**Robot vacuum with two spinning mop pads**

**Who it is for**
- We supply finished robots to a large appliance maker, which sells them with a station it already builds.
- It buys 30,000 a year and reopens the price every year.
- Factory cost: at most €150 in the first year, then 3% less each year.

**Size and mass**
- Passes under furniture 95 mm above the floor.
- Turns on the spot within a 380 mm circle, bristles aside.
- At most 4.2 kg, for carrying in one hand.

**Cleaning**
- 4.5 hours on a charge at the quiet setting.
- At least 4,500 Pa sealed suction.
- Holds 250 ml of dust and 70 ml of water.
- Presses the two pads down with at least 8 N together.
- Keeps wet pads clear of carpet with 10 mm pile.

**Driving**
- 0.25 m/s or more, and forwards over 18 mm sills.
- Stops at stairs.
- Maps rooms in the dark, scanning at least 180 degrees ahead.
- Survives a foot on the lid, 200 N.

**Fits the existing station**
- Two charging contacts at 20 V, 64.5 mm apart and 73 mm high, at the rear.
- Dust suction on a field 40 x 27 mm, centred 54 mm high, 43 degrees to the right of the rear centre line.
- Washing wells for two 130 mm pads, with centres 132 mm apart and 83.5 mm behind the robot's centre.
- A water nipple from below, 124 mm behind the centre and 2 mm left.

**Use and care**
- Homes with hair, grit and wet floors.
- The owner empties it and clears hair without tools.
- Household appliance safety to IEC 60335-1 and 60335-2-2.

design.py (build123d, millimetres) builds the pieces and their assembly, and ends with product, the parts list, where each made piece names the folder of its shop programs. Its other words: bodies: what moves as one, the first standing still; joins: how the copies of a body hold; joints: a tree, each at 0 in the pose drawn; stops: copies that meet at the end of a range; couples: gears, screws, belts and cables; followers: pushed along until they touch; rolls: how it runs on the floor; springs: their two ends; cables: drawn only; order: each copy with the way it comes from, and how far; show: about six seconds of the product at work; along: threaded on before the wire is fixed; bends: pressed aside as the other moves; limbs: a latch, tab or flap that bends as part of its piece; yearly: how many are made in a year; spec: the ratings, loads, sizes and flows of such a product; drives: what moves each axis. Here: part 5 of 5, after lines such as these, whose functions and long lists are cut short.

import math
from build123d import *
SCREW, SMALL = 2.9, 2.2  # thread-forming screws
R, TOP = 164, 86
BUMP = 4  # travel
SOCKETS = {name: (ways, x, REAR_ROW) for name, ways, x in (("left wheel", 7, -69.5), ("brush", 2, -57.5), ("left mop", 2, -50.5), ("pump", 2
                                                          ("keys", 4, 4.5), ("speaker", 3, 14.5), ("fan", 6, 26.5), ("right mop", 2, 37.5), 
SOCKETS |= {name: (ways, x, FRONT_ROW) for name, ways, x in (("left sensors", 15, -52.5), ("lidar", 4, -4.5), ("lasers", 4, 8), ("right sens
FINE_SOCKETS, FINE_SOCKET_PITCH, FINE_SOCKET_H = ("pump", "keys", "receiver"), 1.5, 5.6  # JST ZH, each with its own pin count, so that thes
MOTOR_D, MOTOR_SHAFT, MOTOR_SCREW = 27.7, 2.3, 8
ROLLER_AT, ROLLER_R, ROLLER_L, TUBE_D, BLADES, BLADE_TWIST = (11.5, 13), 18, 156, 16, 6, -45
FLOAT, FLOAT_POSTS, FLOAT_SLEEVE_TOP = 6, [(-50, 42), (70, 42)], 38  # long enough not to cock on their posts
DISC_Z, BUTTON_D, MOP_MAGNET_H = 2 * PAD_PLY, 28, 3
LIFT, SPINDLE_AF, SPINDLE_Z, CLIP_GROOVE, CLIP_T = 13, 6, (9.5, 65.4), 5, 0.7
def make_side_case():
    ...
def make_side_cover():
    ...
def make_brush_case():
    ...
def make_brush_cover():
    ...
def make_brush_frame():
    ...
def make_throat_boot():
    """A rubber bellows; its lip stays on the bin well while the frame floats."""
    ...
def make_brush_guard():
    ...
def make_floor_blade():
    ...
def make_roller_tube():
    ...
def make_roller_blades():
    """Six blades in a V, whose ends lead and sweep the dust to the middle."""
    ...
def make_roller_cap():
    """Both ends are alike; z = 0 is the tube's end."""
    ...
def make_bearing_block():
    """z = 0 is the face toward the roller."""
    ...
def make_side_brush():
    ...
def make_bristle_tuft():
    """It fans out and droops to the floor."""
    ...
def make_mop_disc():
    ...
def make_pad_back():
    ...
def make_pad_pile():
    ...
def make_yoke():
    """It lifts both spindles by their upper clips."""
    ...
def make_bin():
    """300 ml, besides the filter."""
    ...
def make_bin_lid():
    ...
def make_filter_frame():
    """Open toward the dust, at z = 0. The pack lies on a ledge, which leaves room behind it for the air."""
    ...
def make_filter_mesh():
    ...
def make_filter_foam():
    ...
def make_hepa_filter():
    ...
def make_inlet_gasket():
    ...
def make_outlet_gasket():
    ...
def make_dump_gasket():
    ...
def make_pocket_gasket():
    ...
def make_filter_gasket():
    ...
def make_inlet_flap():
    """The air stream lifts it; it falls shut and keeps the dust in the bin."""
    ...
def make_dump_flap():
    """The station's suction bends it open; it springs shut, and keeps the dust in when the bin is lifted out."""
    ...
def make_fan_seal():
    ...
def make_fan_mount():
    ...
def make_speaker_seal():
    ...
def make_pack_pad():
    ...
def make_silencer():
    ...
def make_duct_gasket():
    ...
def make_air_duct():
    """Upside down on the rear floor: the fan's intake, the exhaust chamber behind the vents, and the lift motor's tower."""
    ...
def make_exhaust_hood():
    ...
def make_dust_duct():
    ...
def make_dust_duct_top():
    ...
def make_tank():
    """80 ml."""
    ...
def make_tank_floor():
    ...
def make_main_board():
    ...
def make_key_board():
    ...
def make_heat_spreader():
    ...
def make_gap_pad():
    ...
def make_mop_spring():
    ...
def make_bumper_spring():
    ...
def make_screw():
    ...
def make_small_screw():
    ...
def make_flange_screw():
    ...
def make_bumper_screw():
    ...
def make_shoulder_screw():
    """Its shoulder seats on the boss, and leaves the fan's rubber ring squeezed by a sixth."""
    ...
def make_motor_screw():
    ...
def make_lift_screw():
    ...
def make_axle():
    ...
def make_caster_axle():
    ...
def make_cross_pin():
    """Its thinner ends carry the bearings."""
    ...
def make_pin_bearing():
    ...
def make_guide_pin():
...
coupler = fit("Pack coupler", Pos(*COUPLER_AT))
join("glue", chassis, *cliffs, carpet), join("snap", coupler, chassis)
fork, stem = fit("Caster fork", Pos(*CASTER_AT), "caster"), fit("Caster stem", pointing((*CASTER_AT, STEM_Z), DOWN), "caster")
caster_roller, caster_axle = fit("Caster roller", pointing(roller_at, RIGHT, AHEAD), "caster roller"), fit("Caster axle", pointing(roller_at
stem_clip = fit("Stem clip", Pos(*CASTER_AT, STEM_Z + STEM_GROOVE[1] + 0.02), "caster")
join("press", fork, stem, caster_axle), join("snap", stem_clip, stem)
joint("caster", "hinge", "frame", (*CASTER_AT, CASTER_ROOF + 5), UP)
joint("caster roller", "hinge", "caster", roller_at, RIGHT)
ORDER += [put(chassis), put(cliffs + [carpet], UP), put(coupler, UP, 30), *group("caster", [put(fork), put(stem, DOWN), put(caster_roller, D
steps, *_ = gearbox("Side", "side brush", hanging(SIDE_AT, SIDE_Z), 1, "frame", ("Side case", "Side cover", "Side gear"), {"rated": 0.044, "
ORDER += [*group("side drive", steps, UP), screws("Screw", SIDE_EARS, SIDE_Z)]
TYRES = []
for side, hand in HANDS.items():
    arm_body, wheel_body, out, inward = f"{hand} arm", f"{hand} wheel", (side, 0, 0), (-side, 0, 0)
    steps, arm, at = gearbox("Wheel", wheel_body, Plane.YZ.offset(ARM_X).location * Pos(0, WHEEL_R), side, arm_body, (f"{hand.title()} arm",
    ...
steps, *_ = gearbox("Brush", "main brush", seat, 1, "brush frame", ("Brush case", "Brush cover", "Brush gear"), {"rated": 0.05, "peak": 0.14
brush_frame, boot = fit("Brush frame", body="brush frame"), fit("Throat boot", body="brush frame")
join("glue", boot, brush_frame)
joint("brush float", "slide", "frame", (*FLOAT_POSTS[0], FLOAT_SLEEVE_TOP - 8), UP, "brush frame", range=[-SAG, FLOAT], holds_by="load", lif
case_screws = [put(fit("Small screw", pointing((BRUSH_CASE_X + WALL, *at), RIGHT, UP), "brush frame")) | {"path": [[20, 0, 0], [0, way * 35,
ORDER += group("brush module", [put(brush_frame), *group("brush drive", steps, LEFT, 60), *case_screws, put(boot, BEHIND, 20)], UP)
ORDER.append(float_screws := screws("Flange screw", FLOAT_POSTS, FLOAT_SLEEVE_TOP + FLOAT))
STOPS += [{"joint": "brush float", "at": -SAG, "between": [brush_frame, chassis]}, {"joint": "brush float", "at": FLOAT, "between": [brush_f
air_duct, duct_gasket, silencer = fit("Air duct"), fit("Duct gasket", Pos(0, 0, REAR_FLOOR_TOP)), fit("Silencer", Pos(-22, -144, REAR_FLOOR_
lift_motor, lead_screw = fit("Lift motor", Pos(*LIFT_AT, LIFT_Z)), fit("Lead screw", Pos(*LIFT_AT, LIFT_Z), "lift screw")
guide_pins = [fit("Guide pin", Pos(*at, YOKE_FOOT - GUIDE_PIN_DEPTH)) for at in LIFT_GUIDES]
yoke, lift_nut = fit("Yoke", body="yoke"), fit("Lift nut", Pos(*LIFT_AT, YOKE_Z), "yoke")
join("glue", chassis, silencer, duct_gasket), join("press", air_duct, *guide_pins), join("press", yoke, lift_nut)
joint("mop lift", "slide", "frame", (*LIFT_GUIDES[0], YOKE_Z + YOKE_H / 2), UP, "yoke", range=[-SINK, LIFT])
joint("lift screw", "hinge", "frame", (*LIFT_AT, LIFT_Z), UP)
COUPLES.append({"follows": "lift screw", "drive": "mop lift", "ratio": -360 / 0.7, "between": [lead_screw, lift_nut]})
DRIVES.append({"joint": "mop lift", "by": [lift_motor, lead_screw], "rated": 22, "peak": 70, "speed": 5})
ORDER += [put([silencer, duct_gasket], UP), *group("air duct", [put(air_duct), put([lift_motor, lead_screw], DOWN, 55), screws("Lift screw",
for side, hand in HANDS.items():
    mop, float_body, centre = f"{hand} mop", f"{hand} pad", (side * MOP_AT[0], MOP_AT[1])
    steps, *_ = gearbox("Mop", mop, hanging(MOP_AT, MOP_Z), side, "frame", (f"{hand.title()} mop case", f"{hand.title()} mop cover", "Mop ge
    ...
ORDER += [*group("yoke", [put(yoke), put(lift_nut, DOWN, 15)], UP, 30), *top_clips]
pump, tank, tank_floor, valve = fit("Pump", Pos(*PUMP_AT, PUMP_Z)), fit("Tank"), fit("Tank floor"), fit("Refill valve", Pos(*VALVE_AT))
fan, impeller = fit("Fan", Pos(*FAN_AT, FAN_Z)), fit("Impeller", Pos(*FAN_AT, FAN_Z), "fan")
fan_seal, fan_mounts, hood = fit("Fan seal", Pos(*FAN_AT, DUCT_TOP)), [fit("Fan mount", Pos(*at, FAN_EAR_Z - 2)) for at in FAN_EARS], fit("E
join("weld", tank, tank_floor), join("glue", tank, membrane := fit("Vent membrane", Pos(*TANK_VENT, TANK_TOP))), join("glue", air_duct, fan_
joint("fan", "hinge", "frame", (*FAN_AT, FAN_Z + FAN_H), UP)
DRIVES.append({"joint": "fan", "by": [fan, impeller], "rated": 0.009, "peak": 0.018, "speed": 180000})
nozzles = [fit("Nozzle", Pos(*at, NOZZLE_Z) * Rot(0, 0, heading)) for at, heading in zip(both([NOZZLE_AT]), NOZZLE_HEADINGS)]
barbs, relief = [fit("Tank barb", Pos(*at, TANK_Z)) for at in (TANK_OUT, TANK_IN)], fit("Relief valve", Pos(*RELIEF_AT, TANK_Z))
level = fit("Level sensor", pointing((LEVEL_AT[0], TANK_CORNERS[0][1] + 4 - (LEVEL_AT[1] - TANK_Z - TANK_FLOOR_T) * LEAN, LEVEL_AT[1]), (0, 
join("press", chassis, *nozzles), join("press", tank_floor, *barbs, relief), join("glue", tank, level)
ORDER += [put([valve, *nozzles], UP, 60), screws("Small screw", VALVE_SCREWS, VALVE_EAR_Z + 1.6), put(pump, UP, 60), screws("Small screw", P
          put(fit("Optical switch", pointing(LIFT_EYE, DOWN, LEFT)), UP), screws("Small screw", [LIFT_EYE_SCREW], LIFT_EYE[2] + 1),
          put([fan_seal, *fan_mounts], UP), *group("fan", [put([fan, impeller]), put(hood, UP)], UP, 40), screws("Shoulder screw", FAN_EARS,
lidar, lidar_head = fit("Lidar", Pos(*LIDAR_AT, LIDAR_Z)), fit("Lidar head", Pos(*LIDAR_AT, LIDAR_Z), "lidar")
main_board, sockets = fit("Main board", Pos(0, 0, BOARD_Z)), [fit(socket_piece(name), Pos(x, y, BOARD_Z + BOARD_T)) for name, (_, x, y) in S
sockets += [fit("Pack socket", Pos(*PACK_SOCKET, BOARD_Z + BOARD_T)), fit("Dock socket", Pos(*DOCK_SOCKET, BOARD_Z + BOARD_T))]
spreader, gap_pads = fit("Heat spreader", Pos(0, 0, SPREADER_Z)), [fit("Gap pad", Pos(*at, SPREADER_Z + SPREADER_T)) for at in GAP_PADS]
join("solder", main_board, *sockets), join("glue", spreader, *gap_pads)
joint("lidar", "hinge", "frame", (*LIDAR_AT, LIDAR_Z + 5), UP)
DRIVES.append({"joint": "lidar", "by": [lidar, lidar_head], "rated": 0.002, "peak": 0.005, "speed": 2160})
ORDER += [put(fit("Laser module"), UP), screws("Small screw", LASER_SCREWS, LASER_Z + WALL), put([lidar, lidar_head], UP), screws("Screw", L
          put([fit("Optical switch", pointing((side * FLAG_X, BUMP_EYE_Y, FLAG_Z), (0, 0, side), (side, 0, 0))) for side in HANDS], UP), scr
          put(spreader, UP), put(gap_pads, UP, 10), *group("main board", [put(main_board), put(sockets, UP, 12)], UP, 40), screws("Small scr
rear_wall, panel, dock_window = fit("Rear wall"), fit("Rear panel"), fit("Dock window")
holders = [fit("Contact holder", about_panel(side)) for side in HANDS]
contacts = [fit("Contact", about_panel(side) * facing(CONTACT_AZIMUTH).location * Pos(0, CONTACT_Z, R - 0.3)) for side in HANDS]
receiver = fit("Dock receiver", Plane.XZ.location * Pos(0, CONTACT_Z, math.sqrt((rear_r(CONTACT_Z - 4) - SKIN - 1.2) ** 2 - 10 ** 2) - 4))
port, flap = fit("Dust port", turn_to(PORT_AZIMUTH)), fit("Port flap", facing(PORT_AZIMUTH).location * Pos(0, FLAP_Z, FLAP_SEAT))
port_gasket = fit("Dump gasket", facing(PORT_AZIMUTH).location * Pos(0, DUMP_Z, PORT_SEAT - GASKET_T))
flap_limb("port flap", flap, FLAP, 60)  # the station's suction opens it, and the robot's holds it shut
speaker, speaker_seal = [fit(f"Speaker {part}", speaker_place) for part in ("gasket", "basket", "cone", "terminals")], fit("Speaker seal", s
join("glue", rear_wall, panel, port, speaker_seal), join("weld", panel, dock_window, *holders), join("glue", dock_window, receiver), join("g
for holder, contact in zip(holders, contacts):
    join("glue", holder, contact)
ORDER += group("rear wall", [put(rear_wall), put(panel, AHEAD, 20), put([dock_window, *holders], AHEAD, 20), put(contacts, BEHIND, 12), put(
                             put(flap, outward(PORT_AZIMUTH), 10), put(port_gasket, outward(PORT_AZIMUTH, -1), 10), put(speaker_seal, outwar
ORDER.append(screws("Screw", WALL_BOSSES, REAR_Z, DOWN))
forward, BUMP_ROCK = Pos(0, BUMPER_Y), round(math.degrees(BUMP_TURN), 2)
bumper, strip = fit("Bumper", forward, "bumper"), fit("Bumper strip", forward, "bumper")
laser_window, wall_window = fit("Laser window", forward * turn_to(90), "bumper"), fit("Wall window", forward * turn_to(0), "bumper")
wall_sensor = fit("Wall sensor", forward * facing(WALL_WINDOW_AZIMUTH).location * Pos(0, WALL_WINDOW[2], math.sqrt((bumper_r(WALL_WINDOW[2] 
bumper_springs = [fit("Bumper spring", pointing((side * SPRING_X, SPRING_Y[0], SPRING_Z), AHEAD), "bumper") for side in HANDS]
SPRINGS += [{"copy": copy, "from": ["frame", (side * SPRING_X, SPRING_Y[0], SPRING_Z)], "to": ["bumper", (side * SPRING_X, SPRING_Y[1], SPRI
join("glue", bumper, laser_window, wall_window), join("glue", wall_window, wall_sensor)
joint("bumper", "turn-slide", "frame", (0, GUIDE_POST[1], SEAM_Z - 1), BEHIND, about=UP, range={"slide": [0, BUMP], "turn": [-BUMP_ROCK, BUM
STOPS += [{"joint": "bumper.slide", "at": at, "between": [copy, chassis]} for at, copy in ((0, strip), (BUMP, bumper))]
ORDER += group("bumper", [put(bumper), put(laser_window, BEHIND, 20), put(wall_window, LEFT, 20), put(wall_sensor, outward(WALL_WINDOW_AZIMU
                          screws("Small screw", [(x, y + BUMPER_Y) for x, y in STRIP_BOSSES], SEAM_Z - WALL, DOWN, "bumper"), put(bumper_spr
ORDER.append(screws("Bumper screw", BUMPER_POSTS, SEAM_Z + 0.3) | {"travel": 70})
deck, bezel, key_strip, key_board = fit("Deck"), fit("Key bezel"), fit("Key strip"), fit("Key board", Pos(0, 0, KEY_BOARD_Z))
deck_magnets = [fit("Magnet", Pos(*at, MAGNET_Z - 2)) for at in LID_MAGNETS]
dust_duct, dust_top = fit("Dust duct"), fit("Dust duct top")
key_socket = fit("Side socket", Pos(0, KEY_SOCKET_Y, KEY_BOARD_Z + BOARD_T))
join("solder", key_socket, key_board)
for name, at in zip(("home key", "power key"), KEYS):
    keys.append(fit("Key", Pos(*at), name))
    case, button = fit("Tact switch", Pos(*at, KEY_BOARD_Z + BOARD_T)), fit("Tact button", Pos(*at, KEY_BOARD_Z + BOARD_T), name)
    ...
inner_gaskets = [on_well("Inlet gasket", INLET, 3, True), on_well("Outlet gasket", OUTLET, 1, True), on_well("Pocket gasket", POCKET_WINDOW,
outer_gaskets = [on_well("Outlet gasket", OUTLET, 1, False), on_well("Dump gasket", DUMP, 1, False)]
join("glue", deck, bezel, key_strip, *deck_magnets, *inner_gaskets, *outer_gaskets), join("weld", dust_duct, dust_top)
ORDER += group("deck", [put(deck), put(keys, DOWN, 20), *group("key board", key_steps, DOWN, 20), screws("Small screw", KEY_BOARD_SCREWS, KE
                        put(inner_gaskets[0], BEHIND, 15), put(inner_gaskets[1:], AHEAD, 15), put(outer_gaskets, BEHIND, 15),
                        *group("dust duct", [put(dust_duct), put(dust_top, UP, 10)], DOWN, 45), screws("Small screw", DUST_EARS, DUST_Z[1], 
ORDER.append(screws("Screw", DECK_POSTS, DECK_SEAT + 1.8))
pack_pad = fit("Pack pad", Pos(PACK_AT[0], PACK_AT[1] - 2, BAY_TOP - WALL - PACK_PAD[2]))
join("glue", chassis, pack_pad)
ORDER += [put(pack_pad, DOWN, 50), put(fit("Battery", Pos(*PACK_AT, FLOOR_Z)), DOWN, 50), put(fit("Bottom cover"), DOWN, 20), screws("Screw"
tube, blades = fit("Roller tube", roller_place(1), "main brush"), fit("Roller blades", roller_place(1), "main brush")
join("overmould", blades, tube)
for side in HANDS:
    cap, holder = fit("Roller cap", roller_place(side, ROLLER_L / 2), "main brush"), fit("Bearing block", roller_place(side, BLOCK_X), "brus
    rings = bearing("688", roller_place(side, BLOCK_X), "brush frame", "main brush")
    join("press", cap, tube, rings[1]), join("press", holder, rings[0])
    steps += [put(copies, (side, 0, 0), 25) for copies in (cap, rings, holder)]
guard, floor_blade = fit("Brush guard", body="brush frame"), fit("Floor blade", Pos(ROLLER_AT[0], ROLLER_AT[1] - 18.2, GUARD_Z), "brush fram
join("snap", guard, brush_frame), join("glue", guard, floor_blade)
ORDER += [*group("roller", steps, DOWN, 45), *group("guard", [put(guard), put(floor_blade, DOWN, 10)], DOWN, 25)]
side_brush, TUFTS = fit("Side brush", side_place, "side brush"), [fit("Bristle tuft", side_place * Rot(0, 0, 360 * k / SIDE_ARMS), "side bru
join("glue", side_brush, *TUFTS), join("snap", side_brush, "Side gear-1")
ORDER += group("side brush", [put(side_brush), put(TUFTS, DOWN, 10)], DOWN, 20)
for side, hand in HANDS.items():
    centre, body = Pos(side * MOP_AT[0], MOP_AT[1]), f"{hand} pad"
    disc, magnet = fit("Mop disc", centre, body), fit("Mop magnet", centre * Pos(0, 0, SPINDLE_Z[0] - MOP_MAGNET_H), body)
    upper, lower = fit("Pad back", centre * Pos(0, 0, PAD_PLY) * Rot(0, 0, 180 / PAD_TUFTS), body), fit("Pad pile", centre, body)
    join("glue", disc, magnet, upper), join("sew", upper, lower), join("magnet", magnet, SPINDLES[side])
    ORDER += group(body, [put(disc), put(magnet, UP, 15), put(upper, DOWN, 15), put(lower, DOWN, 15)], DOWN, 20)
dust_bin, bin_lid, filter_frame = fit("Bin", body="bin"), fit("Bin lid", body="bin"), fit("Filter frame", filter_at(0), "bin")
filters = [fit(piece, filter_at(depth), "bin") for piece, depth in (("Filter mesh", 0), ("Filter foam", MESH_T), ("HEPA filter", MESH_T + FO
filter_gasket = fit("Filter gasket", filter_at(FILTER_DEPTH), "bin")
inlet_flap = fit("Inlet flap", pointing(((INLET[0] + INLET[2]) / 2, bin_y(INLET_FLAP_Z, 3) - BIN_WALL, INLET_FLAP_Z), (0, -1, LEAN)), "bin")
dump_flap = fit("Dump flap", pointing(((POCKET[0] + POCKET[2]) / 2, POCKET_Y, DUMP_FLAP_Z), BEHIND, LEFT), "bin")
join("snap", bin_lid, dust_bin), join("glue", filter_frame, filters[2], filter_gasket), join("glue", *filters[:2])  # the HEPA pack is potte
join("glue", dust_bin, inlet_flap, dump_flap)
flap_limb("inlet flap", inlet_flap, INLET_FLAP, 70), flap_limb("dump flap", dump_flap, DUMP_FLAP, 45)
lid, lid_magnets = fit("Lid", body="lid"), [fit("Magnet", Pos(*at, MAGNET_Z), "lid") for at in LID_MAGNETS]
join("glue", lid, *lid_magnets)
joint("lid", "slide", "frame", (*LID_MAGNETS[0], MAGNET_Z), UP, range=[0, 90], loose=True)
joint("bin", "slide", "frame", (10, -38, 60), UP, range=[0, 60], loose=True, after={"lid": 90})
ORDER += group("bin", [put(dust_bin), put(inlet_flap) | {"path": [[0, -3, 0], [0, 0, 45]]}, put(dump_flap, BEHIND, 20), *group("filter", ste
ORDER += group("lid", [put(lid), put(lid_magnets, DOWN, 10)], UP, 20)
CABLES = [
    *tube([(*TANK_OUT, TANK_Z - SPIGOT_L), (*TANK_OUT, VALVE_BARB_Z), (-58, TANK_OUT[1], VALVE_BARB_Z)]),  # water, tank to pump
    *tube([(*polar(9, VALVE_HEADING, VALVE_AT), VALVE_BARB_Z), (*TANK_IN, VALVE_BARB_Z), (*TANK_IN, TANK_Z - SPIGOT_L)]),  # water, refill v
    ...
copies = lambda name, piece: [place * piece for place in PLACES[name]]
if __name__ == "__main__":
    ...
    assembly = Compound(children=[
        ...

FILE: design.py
        *copies("Mop spring", make_mop_spring()),  # Mop spring
        *copies("Yoke", make_yoke()),  # Yoke
        *copies("Mop disc", make_mop_disc()),  # Mop disc
        *copies("Pad back", make_pad_back()),  # Pad back
        *copies("Pad pile", make_pad_pile()),  # Pad pile
        *copies("Side case", make_side_case()),  # Side case
        *copies("Side cover", make_side_cover()),  # Side cover
        *copies("Side brush", make_side_brush()),  # Side brush
        *copies("Brush case", make_brush_case()),  # Brush case
        *copies("Brush cover", make_brush_cover()),  # Brush cover
        *copies("Brush frame", make_brush_frame()),  # Brush frame
        *copies("Throat boot", make_throat_boot()),  # Throat boot
        *copies("Brush guard", make_brush_guard()),  # Brush guard
        *copies("Floor blade", make_floor_blade()),  # Floor blade
        *copies("Roller tube", make_roller_tube()),  # Roller tube
        *copies("Roller blades", make_roller_blades()),  # Roller blades
        *copies("Roller cap", make_roller_cap()),  # Roller cap
        *copies("Bearing block", make_bearing_block()),  # Bearing block
        *copies("Bumper spring", make_bumper_spring()),  # Bumper spring
        *copies("Bin", make_bin()),  # Bin
        *copies("Bin lid", make_bin_lid()),  # Bin lid
        *copies("Inlet flap", make_inlet_flap()),  # Inlet flap
        *copies("Dump flap", make_dump_flap()),  # Dump flap
        *copies("Filter frame", make_filter_frame()),  # Filter frame
        *copies("Filter gasket", make_filter_gasket()),  # Filter gasket
        *copies("Duct gasket", make_duct_gasket()),  # Duct gasket
        *copies("Filter foam", make_filter_foam()),  # Filter foam
        *copies("Inlet gasket", make_inlet_gasket()),  # Inlet gasket
        *copies("Outlet gasket", make_outlet_gasket()),  # Outlet gasket
        *copies("Dump gasket", make_dump_gasket()),  # Dump gasket
        *copies("Pocket gasket", make_pocket_gasket()),  # Pocket gasket
        *copies("Air duct", make_air_duct()),  # Air duct
        *copies("Exhaust hood", make_exhaust_hood()),  # Exhaust hood
        *copies("Silencer", make_silencer()),  # Silencer
        *copies("Fan seal", make_fan_seal()),  # Fan seal
        *copies("Fan mount", make_fan_mount()),  # Fan mount
        *copies("Dust duct", make_dust_duct()),  # Dust duct
        *copies("Dust duct top", make_dust_duct_top()),  # Dust duct top
        *copies("Tank", make_tank()),  # Tank
        *copies("Tank floor", make_tank_floor()),  # Tank floor
        *copies("Speaker seal", make_speaker_seal()),  # Speaker seal
        *copies("Pack pad", make_pack_pad()),  # Pack pad
        *copies("Heat spreader", make_heat_spreader()),  # Heat spreader
        *copies("Gap pad", make_gap_pad()),  # Gap pad
        *copies("Main board", make_main_board()),  # Main board
        *copies("Key board", make_key_board()),  # Key board
        *copies("Screw", make_screw()),  # Screw
        *copies("Small screw", make_small_screw()),  # Small screw
        *copies("Flange screw", make_flange_screw()),  # Flange screw
        *copies("Bumper screw", make_bumper_screw()),  # Bumper screw
        *copies("Shoulder screw", make_shoulder_screw()),  # Shoulder screw
        *copies("Motor screw", make_motor_screw()),  # Motor screw
        *copies("Lift screw", make_lift_screw()),  # Lift screw
        *copies("Axle", make_axle()),  # Axle
        *copies("Caster axle", make_caster_axle()),  # Caster axle
        *copies("Cross pin", make_cross_pin()),  # Cross pin
        *copies("Pin bearing", make_pin_bearing()),  # Pin bearing
        *copies("Guide pin", make_guide_pin()),  # Guide pin
        *copies("Magnet", make_magnet()),  # Magnet
        *copies("Mop magnet", make_magnet(MOP_MAGNET_H)),  # Mop magnet
        *copies("Spindle clip", make_spindle_clip()),  # Spindle clip
        *copies("Pivot clip", make_pivot_clip()),  # Pivot clip
        *copies("Stem clip", make_stem_clip()),  # Stem clip
        *copies("Lift nut", make_lift_nut()),  # Lift nut
        *copies("Bearing 684 outer", outer_ring("684")),  # Bearing 684 outer
        *copies("Bearing 684 inner", inner_ring("684")),  # Bearing 684 inner
        *copies("Bearing 688 outer", outer_ring("688")),  # Bearing 688 outer
        *copies("Bearing 688 inner", inner_ring("688")),  # Bearing 688 inner
        *copies("Bearing 6800 outer", outer_ring("6800")),  # Bearing 6800 outer
        *copies("Bearing 6800 inner", inner_ring("6800")),  # Bearing 6800 inner
        *copies("Bearing 6802 outer", outer_ring("6802")),  # Bearing 6802 outer
        *copies("Bearing 6802 inner", inner_ring("6802")),  # Bearing 6802 inner
        *copies("Wheel motor", make_motor("Wheel")),  # Wheel motor
        *copies("Wheel motor shaft", make_motor_shaft("Wheel")),  # Wheel motor shaft
        *copies("Mop motor", make_motor("Mop")),  # Mop motor
        *copies("Mop motor shaft", make_motor_shaft("Mop")),  # Mop motor shaft
        *copies("Side motor", make_motor("Side")),  # Side motor
        *copies("Side motor shaft", make_motor_shaft("Side")),  # Side motor shaft
        *copies("Brush motor", make_motor("Brush")),  # Brush motor
        *copies("Brush motor shaft", make_motor_shaft("Brush")),  # Brush motor shaft
        *copies("Lift motor", make_lift_motor()),  # Lift motor
        *copies("Lead screw", make_lead_screw()),  # Lead screw
        *copies("Fan", make_fan()),  # Fan
        *copies("Impeller", make_impeller()),  # Impeller
        *copies("Lidar", make_lidar()),  # Lidar
        *copies("Lidar head", make_lidar_head()),  # Lidar head
        *copies("Laser module", make_laser_module()),  # Laser module
        *copies("Cliff sensor", make_cliff_sensor()),  # Cliff sensor
        *copies("Carpet sensor", make_carpet_sensor()),  # Carpet sensor
        *copies("Wall sensor", make_wall_sensor()),  # Wall sensor
        *copies("Dock receiver", make_dock_receiver()),  # Dock receiver
        *copies("Optical switch", make_optical_switch()),  # Optical switch
        *copies("Drop switch", make_drop_switch()),  # Drop switch
        *copies("Drop switch plunger", make_drop_plunger()),  # Drop switch plunger
        *copies("Tact switch", make_tact_switch_body()),  # Tact switch
        *copies("Tact button", make_tact_switch_button()),  # Tact button
        *copies("Speaker basket", make_speaker_basket()),  # Speaker basket
        *copies("Speaker cone", make_speaker_cone()),  # Speaker cone
        *copies("Speaker gasket", make_speaker_gasket()),  # Speaker gasket
        *copies("Speaker terminals", make_speaker_terminals()),  # Speaker terminals
        *copies("Battery", make_battery()),  # Battery
        *copies("Socket 2 way", make_socket(2)),  # Socket 2 way
        *copies("Socket 3 way", make_socket(3)),  # Socket 3 way
        *copies("Socket 4 way", make_socket(4)),  # Socket 4 way
        *copies("Socket 6 way", make_socket(6)),  # Socket 6 way
        *copies("Socket 7 way", make_socket(7)),  # Socket 7 way
        *copies("Socket 8 way", make_socket(8)),  # Socket 8 way
        *copies("Socket 15 way", make_socket(15)),  # Socket 15 way
        *copies("Fine socket 2 way", make_fine_socket(2)),  # Fine socket 2 way
        *copies("Fine socket 4 way", make_fine_socket(4)),  # Fine socket 4 way
        *copies("Fine socket 5 way", make_fine_socket(5)),  # Fine socket 5 way
        *copies("Dock socket", make_dock_socket()),  # Dock socket
        *copies("Pack socket", make_pack_socket()),  # Pack socket
        *copies("Pack coupler", make_pack_coupler()),  # Pack coupler
        *copies("Side socket", make_side_socket()),  # Side socket
        *copies("Pump", make_pump()),  # Pump
        *copies("Nozzle", make_nozzle()),  # Nozzle
        *copies("Tank barb", make_tank_barb()),  # Tank barb
        *copies("Relief valve", make_relief_valve()),  # Relief valve
        *copies("Level sensor", make_level_sensor()),  # Level sensor
        *copies("Refill valve", make_refill_valve()),  # Refill valve
        *copies("Vent membrane", make_vent_membrane()),  # Vent membrane
        *copies("Bristle tuft", make_bristle_tuft()),  # Bristle tuft
        *copies("Filter mesh", make_filter_mesh()),  # Filter mesh
        *copies("HEPA filter", make_hepa_filter()),  # HEPA filter
    ])


def made(name, material, finish, **more):
    return {name: {"folder": name.lower().replace(" ", "_"), "material": material, "finish": finish, **more}}


def unit(name, material, finish, grams, **more):
    return {"bought": name, "material": material, "finish": finish, "grams": grams, **more}


def thread(male, d, pitch, start, end):
    return {"male": male, "d": d, "pitch": pitch, "from": start, "to": end}


MOTOR_THREADS = [thread(False, 2.5, 0.45, (0, y, 0), (0, y, -4)) for y in (MOTOR_SCREW, -MOTOR_SCREW)]

product = {
    "name": "Robot vacuum with two spinning mops",
    "yearly": 30000,
    "pieces": {
        **made("Chassis", "PC-ABS V0", "#dfe0e2 plastic"),
        **made("Deck", "PC-ABS V0", "#4a4c50 plastic"),
        **made("Bottom cover", "PC-ABS V0", "#dfe0e2 plastic"),
        **made("Lid", "PC-ABS", "white plastic"),
        **made("Key bezel", "PC", "#10131c plastic"),
        **made("Key strip", "PC", "#cfd3d6 plastic"),
        **made("Key", "PC", "#cfd3d6 plastic"),
        **made("Rear wall", "PC-ABS", "white plastic"),
        **made("Rear panel", "PC", "#202020 plastic"),
        **made("Dock window", "PC", "#0c0c0c plastic"),
        **made("Contact holder", "PC", "#343434 plastic"),
        **made("Contact", "brass C260", "nickel"),
        **made("Dust port", "ABS", "#181818 plastic"),
        **made("Port flap", "rubber EPDM", "black rubber"),
        **made("Bumper", "PC-ABS", "white plastic"),
        **made("Bumper strip", "PC-ABS", "white plastic"),
        **made("Laser window", "PC", "#0c0c0c plastic"),
        **made("Wall window", "PC", "#303030 plastic"),
        **made("First gear", "acetal (POM)", "#f1efe6 plastic"),
        **made("Second gear", "PA6", "#f1efe6 plastic"),
        **made("Third gear", "acetal (POM)", "#f1efe6 plastic"),
        **made("Idler", "acetal (POM)", "#f1efe6 plastic"),
        **made("Pinion", "brass C360", "brass"),
        **made("Wheel gear", "PA6", "#f1efe6 plastic"),
        **made("Mop gear", "PA6", "#f1efe6 plastic"),
        **made("Side gear", "PA6", "#f1efe6 plastic"),
        **made("Brush gear", "PA6", "#f1efe6 plastic"),
        **made("Right arm", "PA6-GF30", "black plastic"),
        **made("Left arm", "PA6-GF30", "black plastic"),
        **made("Right arm cover", "PA6-GF30", "black plastic"),
        **made("Left arm cover", "PA6-GF30", "black plastic"),
        **made("Right wheel frame", "PA6-GF30", "dark grey plastic"),
        **made("Left wheel frame", "PA6-GF30", "dark grey plastic"),
        **made("Pivot pin", "cold-heading steel C10C", "zinc steel"),
        **made("Wheel", "PA6", "dark grey plastic"),
        **made("Tyre", "TPU", "black rubber"),
        **made("Arm spring", "spring steel", "steel"),
        **made("Caster fork", "PA6", "black plastic"),
        **made("Caster roller", "acetal (POM)", "black plastic"),
        **made("Caster stem", "cold-heading steel C10C", "zinc steel"),
        **made("Right mop case", "PA6-GF30", "black plastic"),
        **made("Left mop case", "PA6-GF30", "black plastic"),
        **made("Right mop cover", "PA6-GF30", "black plastic"),
        **made("Left mop cover", "PA6-GF30", "black plastic"),
        **made("Mop spindle", "stainless steel 430", "steel"),
        **made("Mop driver", "acetal (POM)", "#f1efe6 plastic"),
        **made("Mop spring", "stainless steel 304", "steel"),
        **made("Yoke", "PA6-GF30", "dark grey plastic"),
        **made("Mop disc", "ABS", "#d3cfc6 plastic"),
        **made("Pad back", "fabric", "#c9d5dc fabric"),
        **made("Pad pile", "fabric", "#c9d5dc fabric"),
        **made("Side case", "PA6-GF30", "black plastic"),
        **made("Side cover", "PA6-GF30", "black plastic"),
        **made("Side brush", "TPU", "#8a8c8e plastic"),
        **made("Brush case", "PA6-GF30", "black plastic"),
        **made("Brush cover", "PA6-GF30", "black plastic"),
        **made("Brush frame", "PA6-GF30", "#9a9ca0 plastic"),
        **made("Throat boot", "rubber EPDM", "black rubber"),
        **made("Brush guard", "ABS", "#9a9ca0 plastic"),
        **made("Floor blade", "rubber EPDM", "black rubber"),
        **made("Roller tube", "aluminium 6063-T6", "aluminium"),
        **made("Roller blades", "rubber NR", "#3c78b4 rubber"),
        **made("Roller cap", "PA6", "dark grey plastic"),
        **made("Bearing block", "PA6", "dark grey plastic"),
        **made("Bumper spring", "stainless steel 304", "steel"),
        **made("Bin", "PC", "clear"),
        **made("Bin lid", "PC", "clear"),
        **made("Inlet flap", "rubber EPDM", "black rubber"),
        **made("Dump flap", "rubber EPDM", "black rubber"),
        **made("Filter frame", "ABS", "#b9bcc0 plastic"),
        **made("Filter gasket", "foam", "black foam"),
        **made("Duct gasket", "foam", "black foam"),
        **made("Filter foam", "foam", "black foam"),
        **made("Inlet gasket", "foam", "black foam"),
        **made("Outlet gasket", "foam", "black foam"),
        **made("Dump gasket", "foam", "black foam"),
        **made("Pocket gasket", "foam", "black foam"),
        **made("Air duct", "ABS", "dark grey plastic"),
        **made("Exhaust hood", "ABS", "dark grey plastic"),
        **made("Silencer", "foam", "black foam"),
        **made("Fan seal", "foam", "black foam"),
        **made("Fan mount", "rubber NR", "black rubber"),
        **made("Dust duct", "ABS", "dark grey plastic"),
        **made("Dust duct top", "ABS", "dark grey plastic"),
        **made("Tank", "ABS", "clear"),
        **made("Tank floor", "ABS", "clear"),
        **made("Speaker seal", "foam", "black foam"),
        **made("Pack pad", "foam", "black foam"),
        **made("Heat spreader", "aluminium 5052-H32", "aluminium"),
        **made("Gap pad", "silicone", "#6f8fb0 rubber"),
        **made("Main board", "FR4", "green"),
        **made("Key board", "FR4", "green"),
        "Screw": {"bought": "TAPPING 2.9x9.5"},
        "Small screw": {"bought": "TAPPING 2.2x6.5"},
        "Flange screw": unit("washer-head screw for plastics 2.9 x 9.5, head 9", "steel", "zinc steel", 1.2, threads=[thread(True, SCREW, -1.3, (0, 0, 0), (0, 0, -9.5))]),
        "Bumper screw": unit("washer-head screw for plastics 2.9 x 9.5, head 12", "steel", "zinc steel", 1.8, threads=[thread(True, SCREW, -1.3, (0, 0, 0), (0, 0, -9.5))]),
        "Shoulder screw": unit("shoulder screw for plastics 2.9 x 8, shoulder 4 x 4, head 8", "steel", "zinc steel", 1.4, threads=[thread(True, SCREW, -1.3, (0, 0, -4), (0, 0, -12))]),
        "Motor screw": {"bought": "ISO7045 M2.5x5"},
        "Lift screw": {"bought": "ISO7045 M1.6x4"},
        "Axle": {"bought": "ISO2338 2x16"},
        "Caster axle": unit("knurled pin 3 x 18", "steel", "zinc steel", 1),
        "Cross pin": unit("stainless pin 2.5 x 18, knurled in the middle, with both ends ground to 2 x 2.3", "stainless steel", "steel", 0.63),
        "Pin bearing": unit("shielded stainless ball bearing 682, 2 x 5 x 2.3", "stainless steel", "steel", 0.2),
        "Guide pin": unit("ground pin 3 x 28, knurled at one end", "steel", "steel", 1.6),
        "Magnet": {"bought": "MAGNET 6x2"},
        "Mop magnet": {"bought": "MAGNET 6x3"},
        "Spindle clip": {"bought": "DIN6799 5"},
        "Pivot clip": {"bought": "DIN6799 4"},
        "Stem clip": {"bought": "DIN6799 3.2"},
        "Lift nut": unit("knurled brass insert M4 x 6", "brass", "brass", 0.4, threads=[thread(False, 4, 0.7, (0, 0, 6), (0, 0, 0))]),
        "Bearing 684 outer": {"bought": "BEARING 684"},
        "Bearing 684 inner": {"bought": "BEARING 684"},
        "Bearing 688 outer": {"bought": "BEARING 688"},
        "Bearing 688 inner": {"bought": "BEARING 688"},
        "Bearing 6800 outer": {"bought": "BEARING 6800"},
        "Bearing 6800 inner": {"bought": "BEARING 6800"},
        "Bearing 6802 outer": {"bought": "BEARING 6802"},
        "Bearing 6802 inner": {"bought": "BEARING 6802"},
        "Wheel motor": unit("small brushed DC motor 365, 14.4 V, 11000 rpm, 0.007 N m, with Hall encoder", "steel", "zinc steel", 66, threads=MOTOR_THREADS),
        "Wheel motor shaft": unit("small brushed DC motor 365, 14.4 V, 11000 rpm, 0.007 N m, with Hall encoder", "steel", "steel", 2.6),
        "Mop motor": unit("small brushed DC motor 365, 14.4 V, 11000 rpm, 0.007 N m", "steel", "zinc steel", 60, threads=MOTOR_THREADS),
        "Mop motor shaft": unit("small brushed DC motor 365, 14.4 V, 11000 rpm, 0.007 N m", "steel", "steel", 1.3),
        "Side motor": unit("small brushed DC motor 355, 14.4 V, 7000 rpm, 0.002 N m", "steel", "zinc steel", 48, threads=MOTOR_THREADS),
        "Side motor shaft": unit("small brushed DC motor 355, 14.4 V, 7000 rpm, 0.002 N m", "steel", "steel", 1.3),
        "Brush motor": unit("small brushed DC motor 385, 14.4 V, 9500 rpm, 0.01 N m", "steel", "zinc steel", 75, threads=MOTOR_THREADS),
        "Brush motor shaft": unit("small brushed DC motor 385, 14.4 V, 9500 rpm, 0.01 N m", "steel", "steel", 1.3),
        "Lift motor": unit("micro metal gear motor N20, 12 V, 430 rpm, 0.012 N m, with M4 lead screw", "steel", "zinc steel", 10, threads=[thread(False, 1.6, 0.35, (x, 0, 0), (x, 0, -2.5)) for x in (4.5, -4.5)]),
        "Lead screw": unit("micro metal gear motor N20, 12 V, 430 rpm, 0.012 N m, with M4 lead screw", "steel", "steel", 2.4, threads=[thread(True, 4, 0.7, (0, 0, 1), (0, 0, LEAD_SCREW_L))]),
        "Fan": unit("brushless vacuum fan motor 14.4 V 40 W, 30000 rpm, 5000 Pa, in its volute, with driver", "PBT-GF30", "black plastic", 105),
        "Impeller": unit("brushless vacuum fan motor 14.4 V 40 W, 30000 rpm, 5000 Pa, in its volute, with driver", "PBT-GF30", "#b9bcc0 plastic", 25),
        "Lidar": unit("time-of-flight lidar scanner on its brushless motor, 5 V 1.5 W, 360 rpm", "PC", "black plastic", 60),
        "Lidar head": unit("time-of-flight lidar scanner on its brushless motor, 5 V 1.5 W, 360 rpm", "PC", "black plastic", 35),
        "Laser module": unit("twin line-laser obstacle sensor 5 V 0.8 W", "PC", "black plastic", 20),
        "Cliff sensor": unit("infrared cliff sensor 3.3 V", "PC", "#30343a plastic", 3),
        "Carpet sensor": unit("ultrasonic carpet sensor 5 V, 300 kHz", "aluminium", "aluminium", 4),
        "Wall sensor": unit("infrared wall distance sensor 3.3 V", "PC", "black plastic", 3),
        "Dock receiver": unit("twin infrared receiver 3.3 V, 38 kHz", "PC", "black plastic", 2),
        "Optical switch": unit("slotted optical switch 3.3 V", "PC", "black plastic", 1),
        "Drop switch": unit("long-stroke subminiature microswitch, 2 mm travel, 12.8 x 6.5 x 5.8, 1 A 125 V", "pbt", "black plastic", 0.5),
        "Drop switch plunger": unit("long-stroke subminiature microswitch, 2 mm travel, 12.8 x 6.5 x 5.8, 1 A 125 V", "pbt", "red plastic", 0.01),
        "Tact switch": unit("tactile switch 6 x 6 x 4.3, surface mount, 1.6 N", "pa6", "black plastic", 0.25),
        "Tact button": unit("tactile switch 6 x 6 x 4.3, surface mount, 1.6 N", "pom", "grey plastic", 0.025),
        "Speaker basket": unit("small loudspeaker 28 x 5, 8 ohm, 0.5 W", "zinc steel", "zinc steel", 5.2),
        "Speaker cone": unit("small loudspeaker 28 x 5, 8 ohm, 0.5 W", "paper or polyester film", "black", 0.16, flexible=True),
        "Speaker gasket": unit("small loudspeaker 28 x 5, 8 ohm, 0.5 W", "grey board", "grey", 0.08),
        "Speaker terminals": unit("small loudspeaker 28 x 5, 8 ohm, 0.5 W", "epoxy board with solder pads", "green", 0.03),
        "Battery": unit("lithium-ion battery pack 4S2P 18650, 14.4 V 5800 mAh, with protection board and thermistor", "PVC", "#2a62c4 plastic", 400),
        **{f"Socket {ways} way": unit(f"keyed wire-to-board socket JST PH, {ways} way, 2 A a pin, with plug", "pa6", "#f1efe6 plastic", (ways + 1) / 10) for ways, _, _ in SOCKETS.values()},
        **{socket_piece(name): unit(f"keyed wire-to-board socket JST ZH, {ways} way, 1 A a pin, with plug", "pa6", "#f1efe6 plastic", (ways + 1) / 20) for name, (ways, _, _) in SOCKETS.items() if name in FINE_SOCKETS},
        "Dock socket": unit("keyed wire-to-board socket JST XH, 2 way, 3 A a pin, with plug", "pa6", "#f1efe6 plastic", 0.5),
        "Pack socket": unit("keyed, latching right-angle socket Micro-Fit 3.0, 6 way, 8.5 A a pin, with plug", "pa6", "black plastic", 2.5),
        "Pack coupler": unit("keyed, latching wire-to-wire plug and panel socket Micro-Fit 3.0, 6 way, 8.5 A a pin", "pa6", "black plastic", 3),
        "Side socket": unit("keyed wire-to-board socket JST PH, 4 way, side entry, with plug", "pa6", "#f1efe6 plastic", 0.5),
        "Pump": unit("micro diaphragm water pump 12 V 1 W, 60 ml/min at 0.3 bar, with a tee on its outlet", "POM", "#b9bcc0 plastic", 20),
        "Nozzle": unit("barbed drip elbow 2.5 mm with a 0.4 mm orifice, a duckbill and a knurled stem", "POM", "white plastic", 0.1),
        "Tank barb": unit("knurled press-in hose barb for 1.5 x 3 tube", "stainless steel", "steel", 0.2),
        "Relief valve": unit("silicone duckbill valve 4 mm, opening at 0.1 bar", "silicone", "white rubber", 0.1),
        "Level sensor": unit("self-adhesive capacitive water level sensor 3.3 V, 10 x 28", "PC", "black plastic", 1),
        "Refill valve": unit("water check valve 9 mm with docking cone and screw ear", "POM", "#b9bcc0 plastic", 2),
        "Vent membrane": unit("self-adhesive vent membrane 8 x 8, water-repellent", "nylon", "white plastic", 0.02, flexible=True),
        "Bristle tuft": unit("nylon bristle tuft 53 long", "nylon", "#6a6c6e plastic", 0.4, flexible=True),
        "Filter mesh": unit("nylon filter mesh", "nylon", "#b9bcc0 plastic", 0.6, flexible=True),
        "HEPA filter": unit("pleated HEPA H13 filter pack 97 x 41 x 8", "paper", "white plastic", 9),
    },
    "bodies": BODIES,

    "joins": JOINS,
    "joints": JOINTS,
    "stops": STOPS,
    "couples": COUPLES,
    "followers": FOLLOWERS,
    "springs": SPRINGS,
    "drives": DRIVES,
    "limbs": LIMBS,
    "bends": [[tuft, other] for tuft in TUFTS for other in (TYRES[0][1], blades)],  # the bristles brush past the tyre and the roller
    "rolls": {"along": AHEAD, "wheels": TYRES + [["caster roller", caster_roller]]},
    # Rails: the pack, 14.4 V 5.8 Ah, comes in on two pins and two cores to a pole (17 A), and passes a 15 A fuse, the main switch (a P-FET) and a shunt, which the
    #   STM32F103 reads. All drives running take 5.5 A; all their limits together are 11.8 A, and above 7 A the controller backs off.
    #   A TPS5430 makes 5 V 3 A, which a second switch passes to lidar and lasers, and an AMS1117 3.3 V 0.8 A.
    # On and off: the power key closes the main switch, and the controller holds it; when it lets go, the pack gives under 0.1 mA.
    #   The power key, held for three seconds, resets the controller by a timer of its own, which stops all drives and frees the switch.
    # Charging: the station's 20 V reaches a BQ24650 through the rear contacts. It needs no controller and lies on the pack's side of the switch, so it revives a flat pack:
    #   0.1 A at first, then 1 A, then 16.8 V until the current has tapered, and only while the pack's thermistor allows it.
    # Every core has its own pin in a keyed socket on the main board: JST PH, 2 A a pin. The contacts' lead has the only XH plug.
    #   Pump, keys and dock receiver have ZH plugs, 1 A a pin, of two, four and five ways (the middle one empty); their sockets have 3.4 mm tails, for the 1.6 mm board.
    # Wheel motors: a DRV8870 each, limited to 1.5 A; five cores, three of them for the Hall encoder, and two more for the drop switch.
    # Mop motors (1.5 A), main brush motor (1.8 A), side brush motor (0.5 A) and lift motor (0.25 A): a DRV8870 each, and a red and a black lead.
    #   The controller reads the current of each wheel, mop and brush, and stops a jammed one within half a second; the lift ends at its flag or by time.
    # The peaks under "drives" are what these limits leave. The 12 V lift motor and pump are pulsed down to their voltage.
    # Pump (0.1 A): an AO3400A, and a red and a black lead. Fan (2.8 A): its own driver; two pins and two cores to a pole, PWM and tachometer.
    # Lidar and obstacle lasers: 5 V and serial lines to the ESP32-S3, which also reads the carpet sensor. Speaker: PAM8302, behind a low-pass.
    # Six cliff sensors, wall and water level sensors: three cores each, to analogue inputs of the STM32F103. Bumper and lift switches, dock receiver and keys: to its digital ones.
    "cables": CABLES,
    "order": ORDER,
    "show": [
        {"move": {"roll": 220, "side brush": -900, "main brush": 2160, "right mop": 720, "left mop": -720, "lidar": 1440, "fan": 3600}, "seconds": 2.4, "steady": True},
        {"move": {"bumper.slide": BUMP / 2, "bumper.turn": -BUMP_ROCK}, "seconds": 0.2},
        {"move": {"bumper.slide": BUMP, "bumper.turn": 0}, "seconds": 0.2},
        {"move": {"bumper.slide": 0, "roll": 150}, "seconds": 0.7},
        {"move": {"mop lift": LIFT, "brush float": FLOAT}, "seconds": 1},
        {"move": {"roll": 0, "side brush": -1440, "main brush": 3600, "lidar": 2520, "fan": 7200}, "seconds": 1.3, "steady": True},
        {"move": {"mop lift": 0, "brush float": 0}, "seconds": 0.8},
    ],
    "spec": {"size": [330, 330, TOP], "grams": 3700, "volts": 14.4, "watts": 17, "run_hours": 4.5,
             "flows": [{"of": "air", "in": [ROLLER_AT[0], 4, 42], "out": [10, -156, 40], "open": {"inlet flap": 70}, "bore": 10}]},  # from the brush's throat through bin, filter and fan to the vents
}
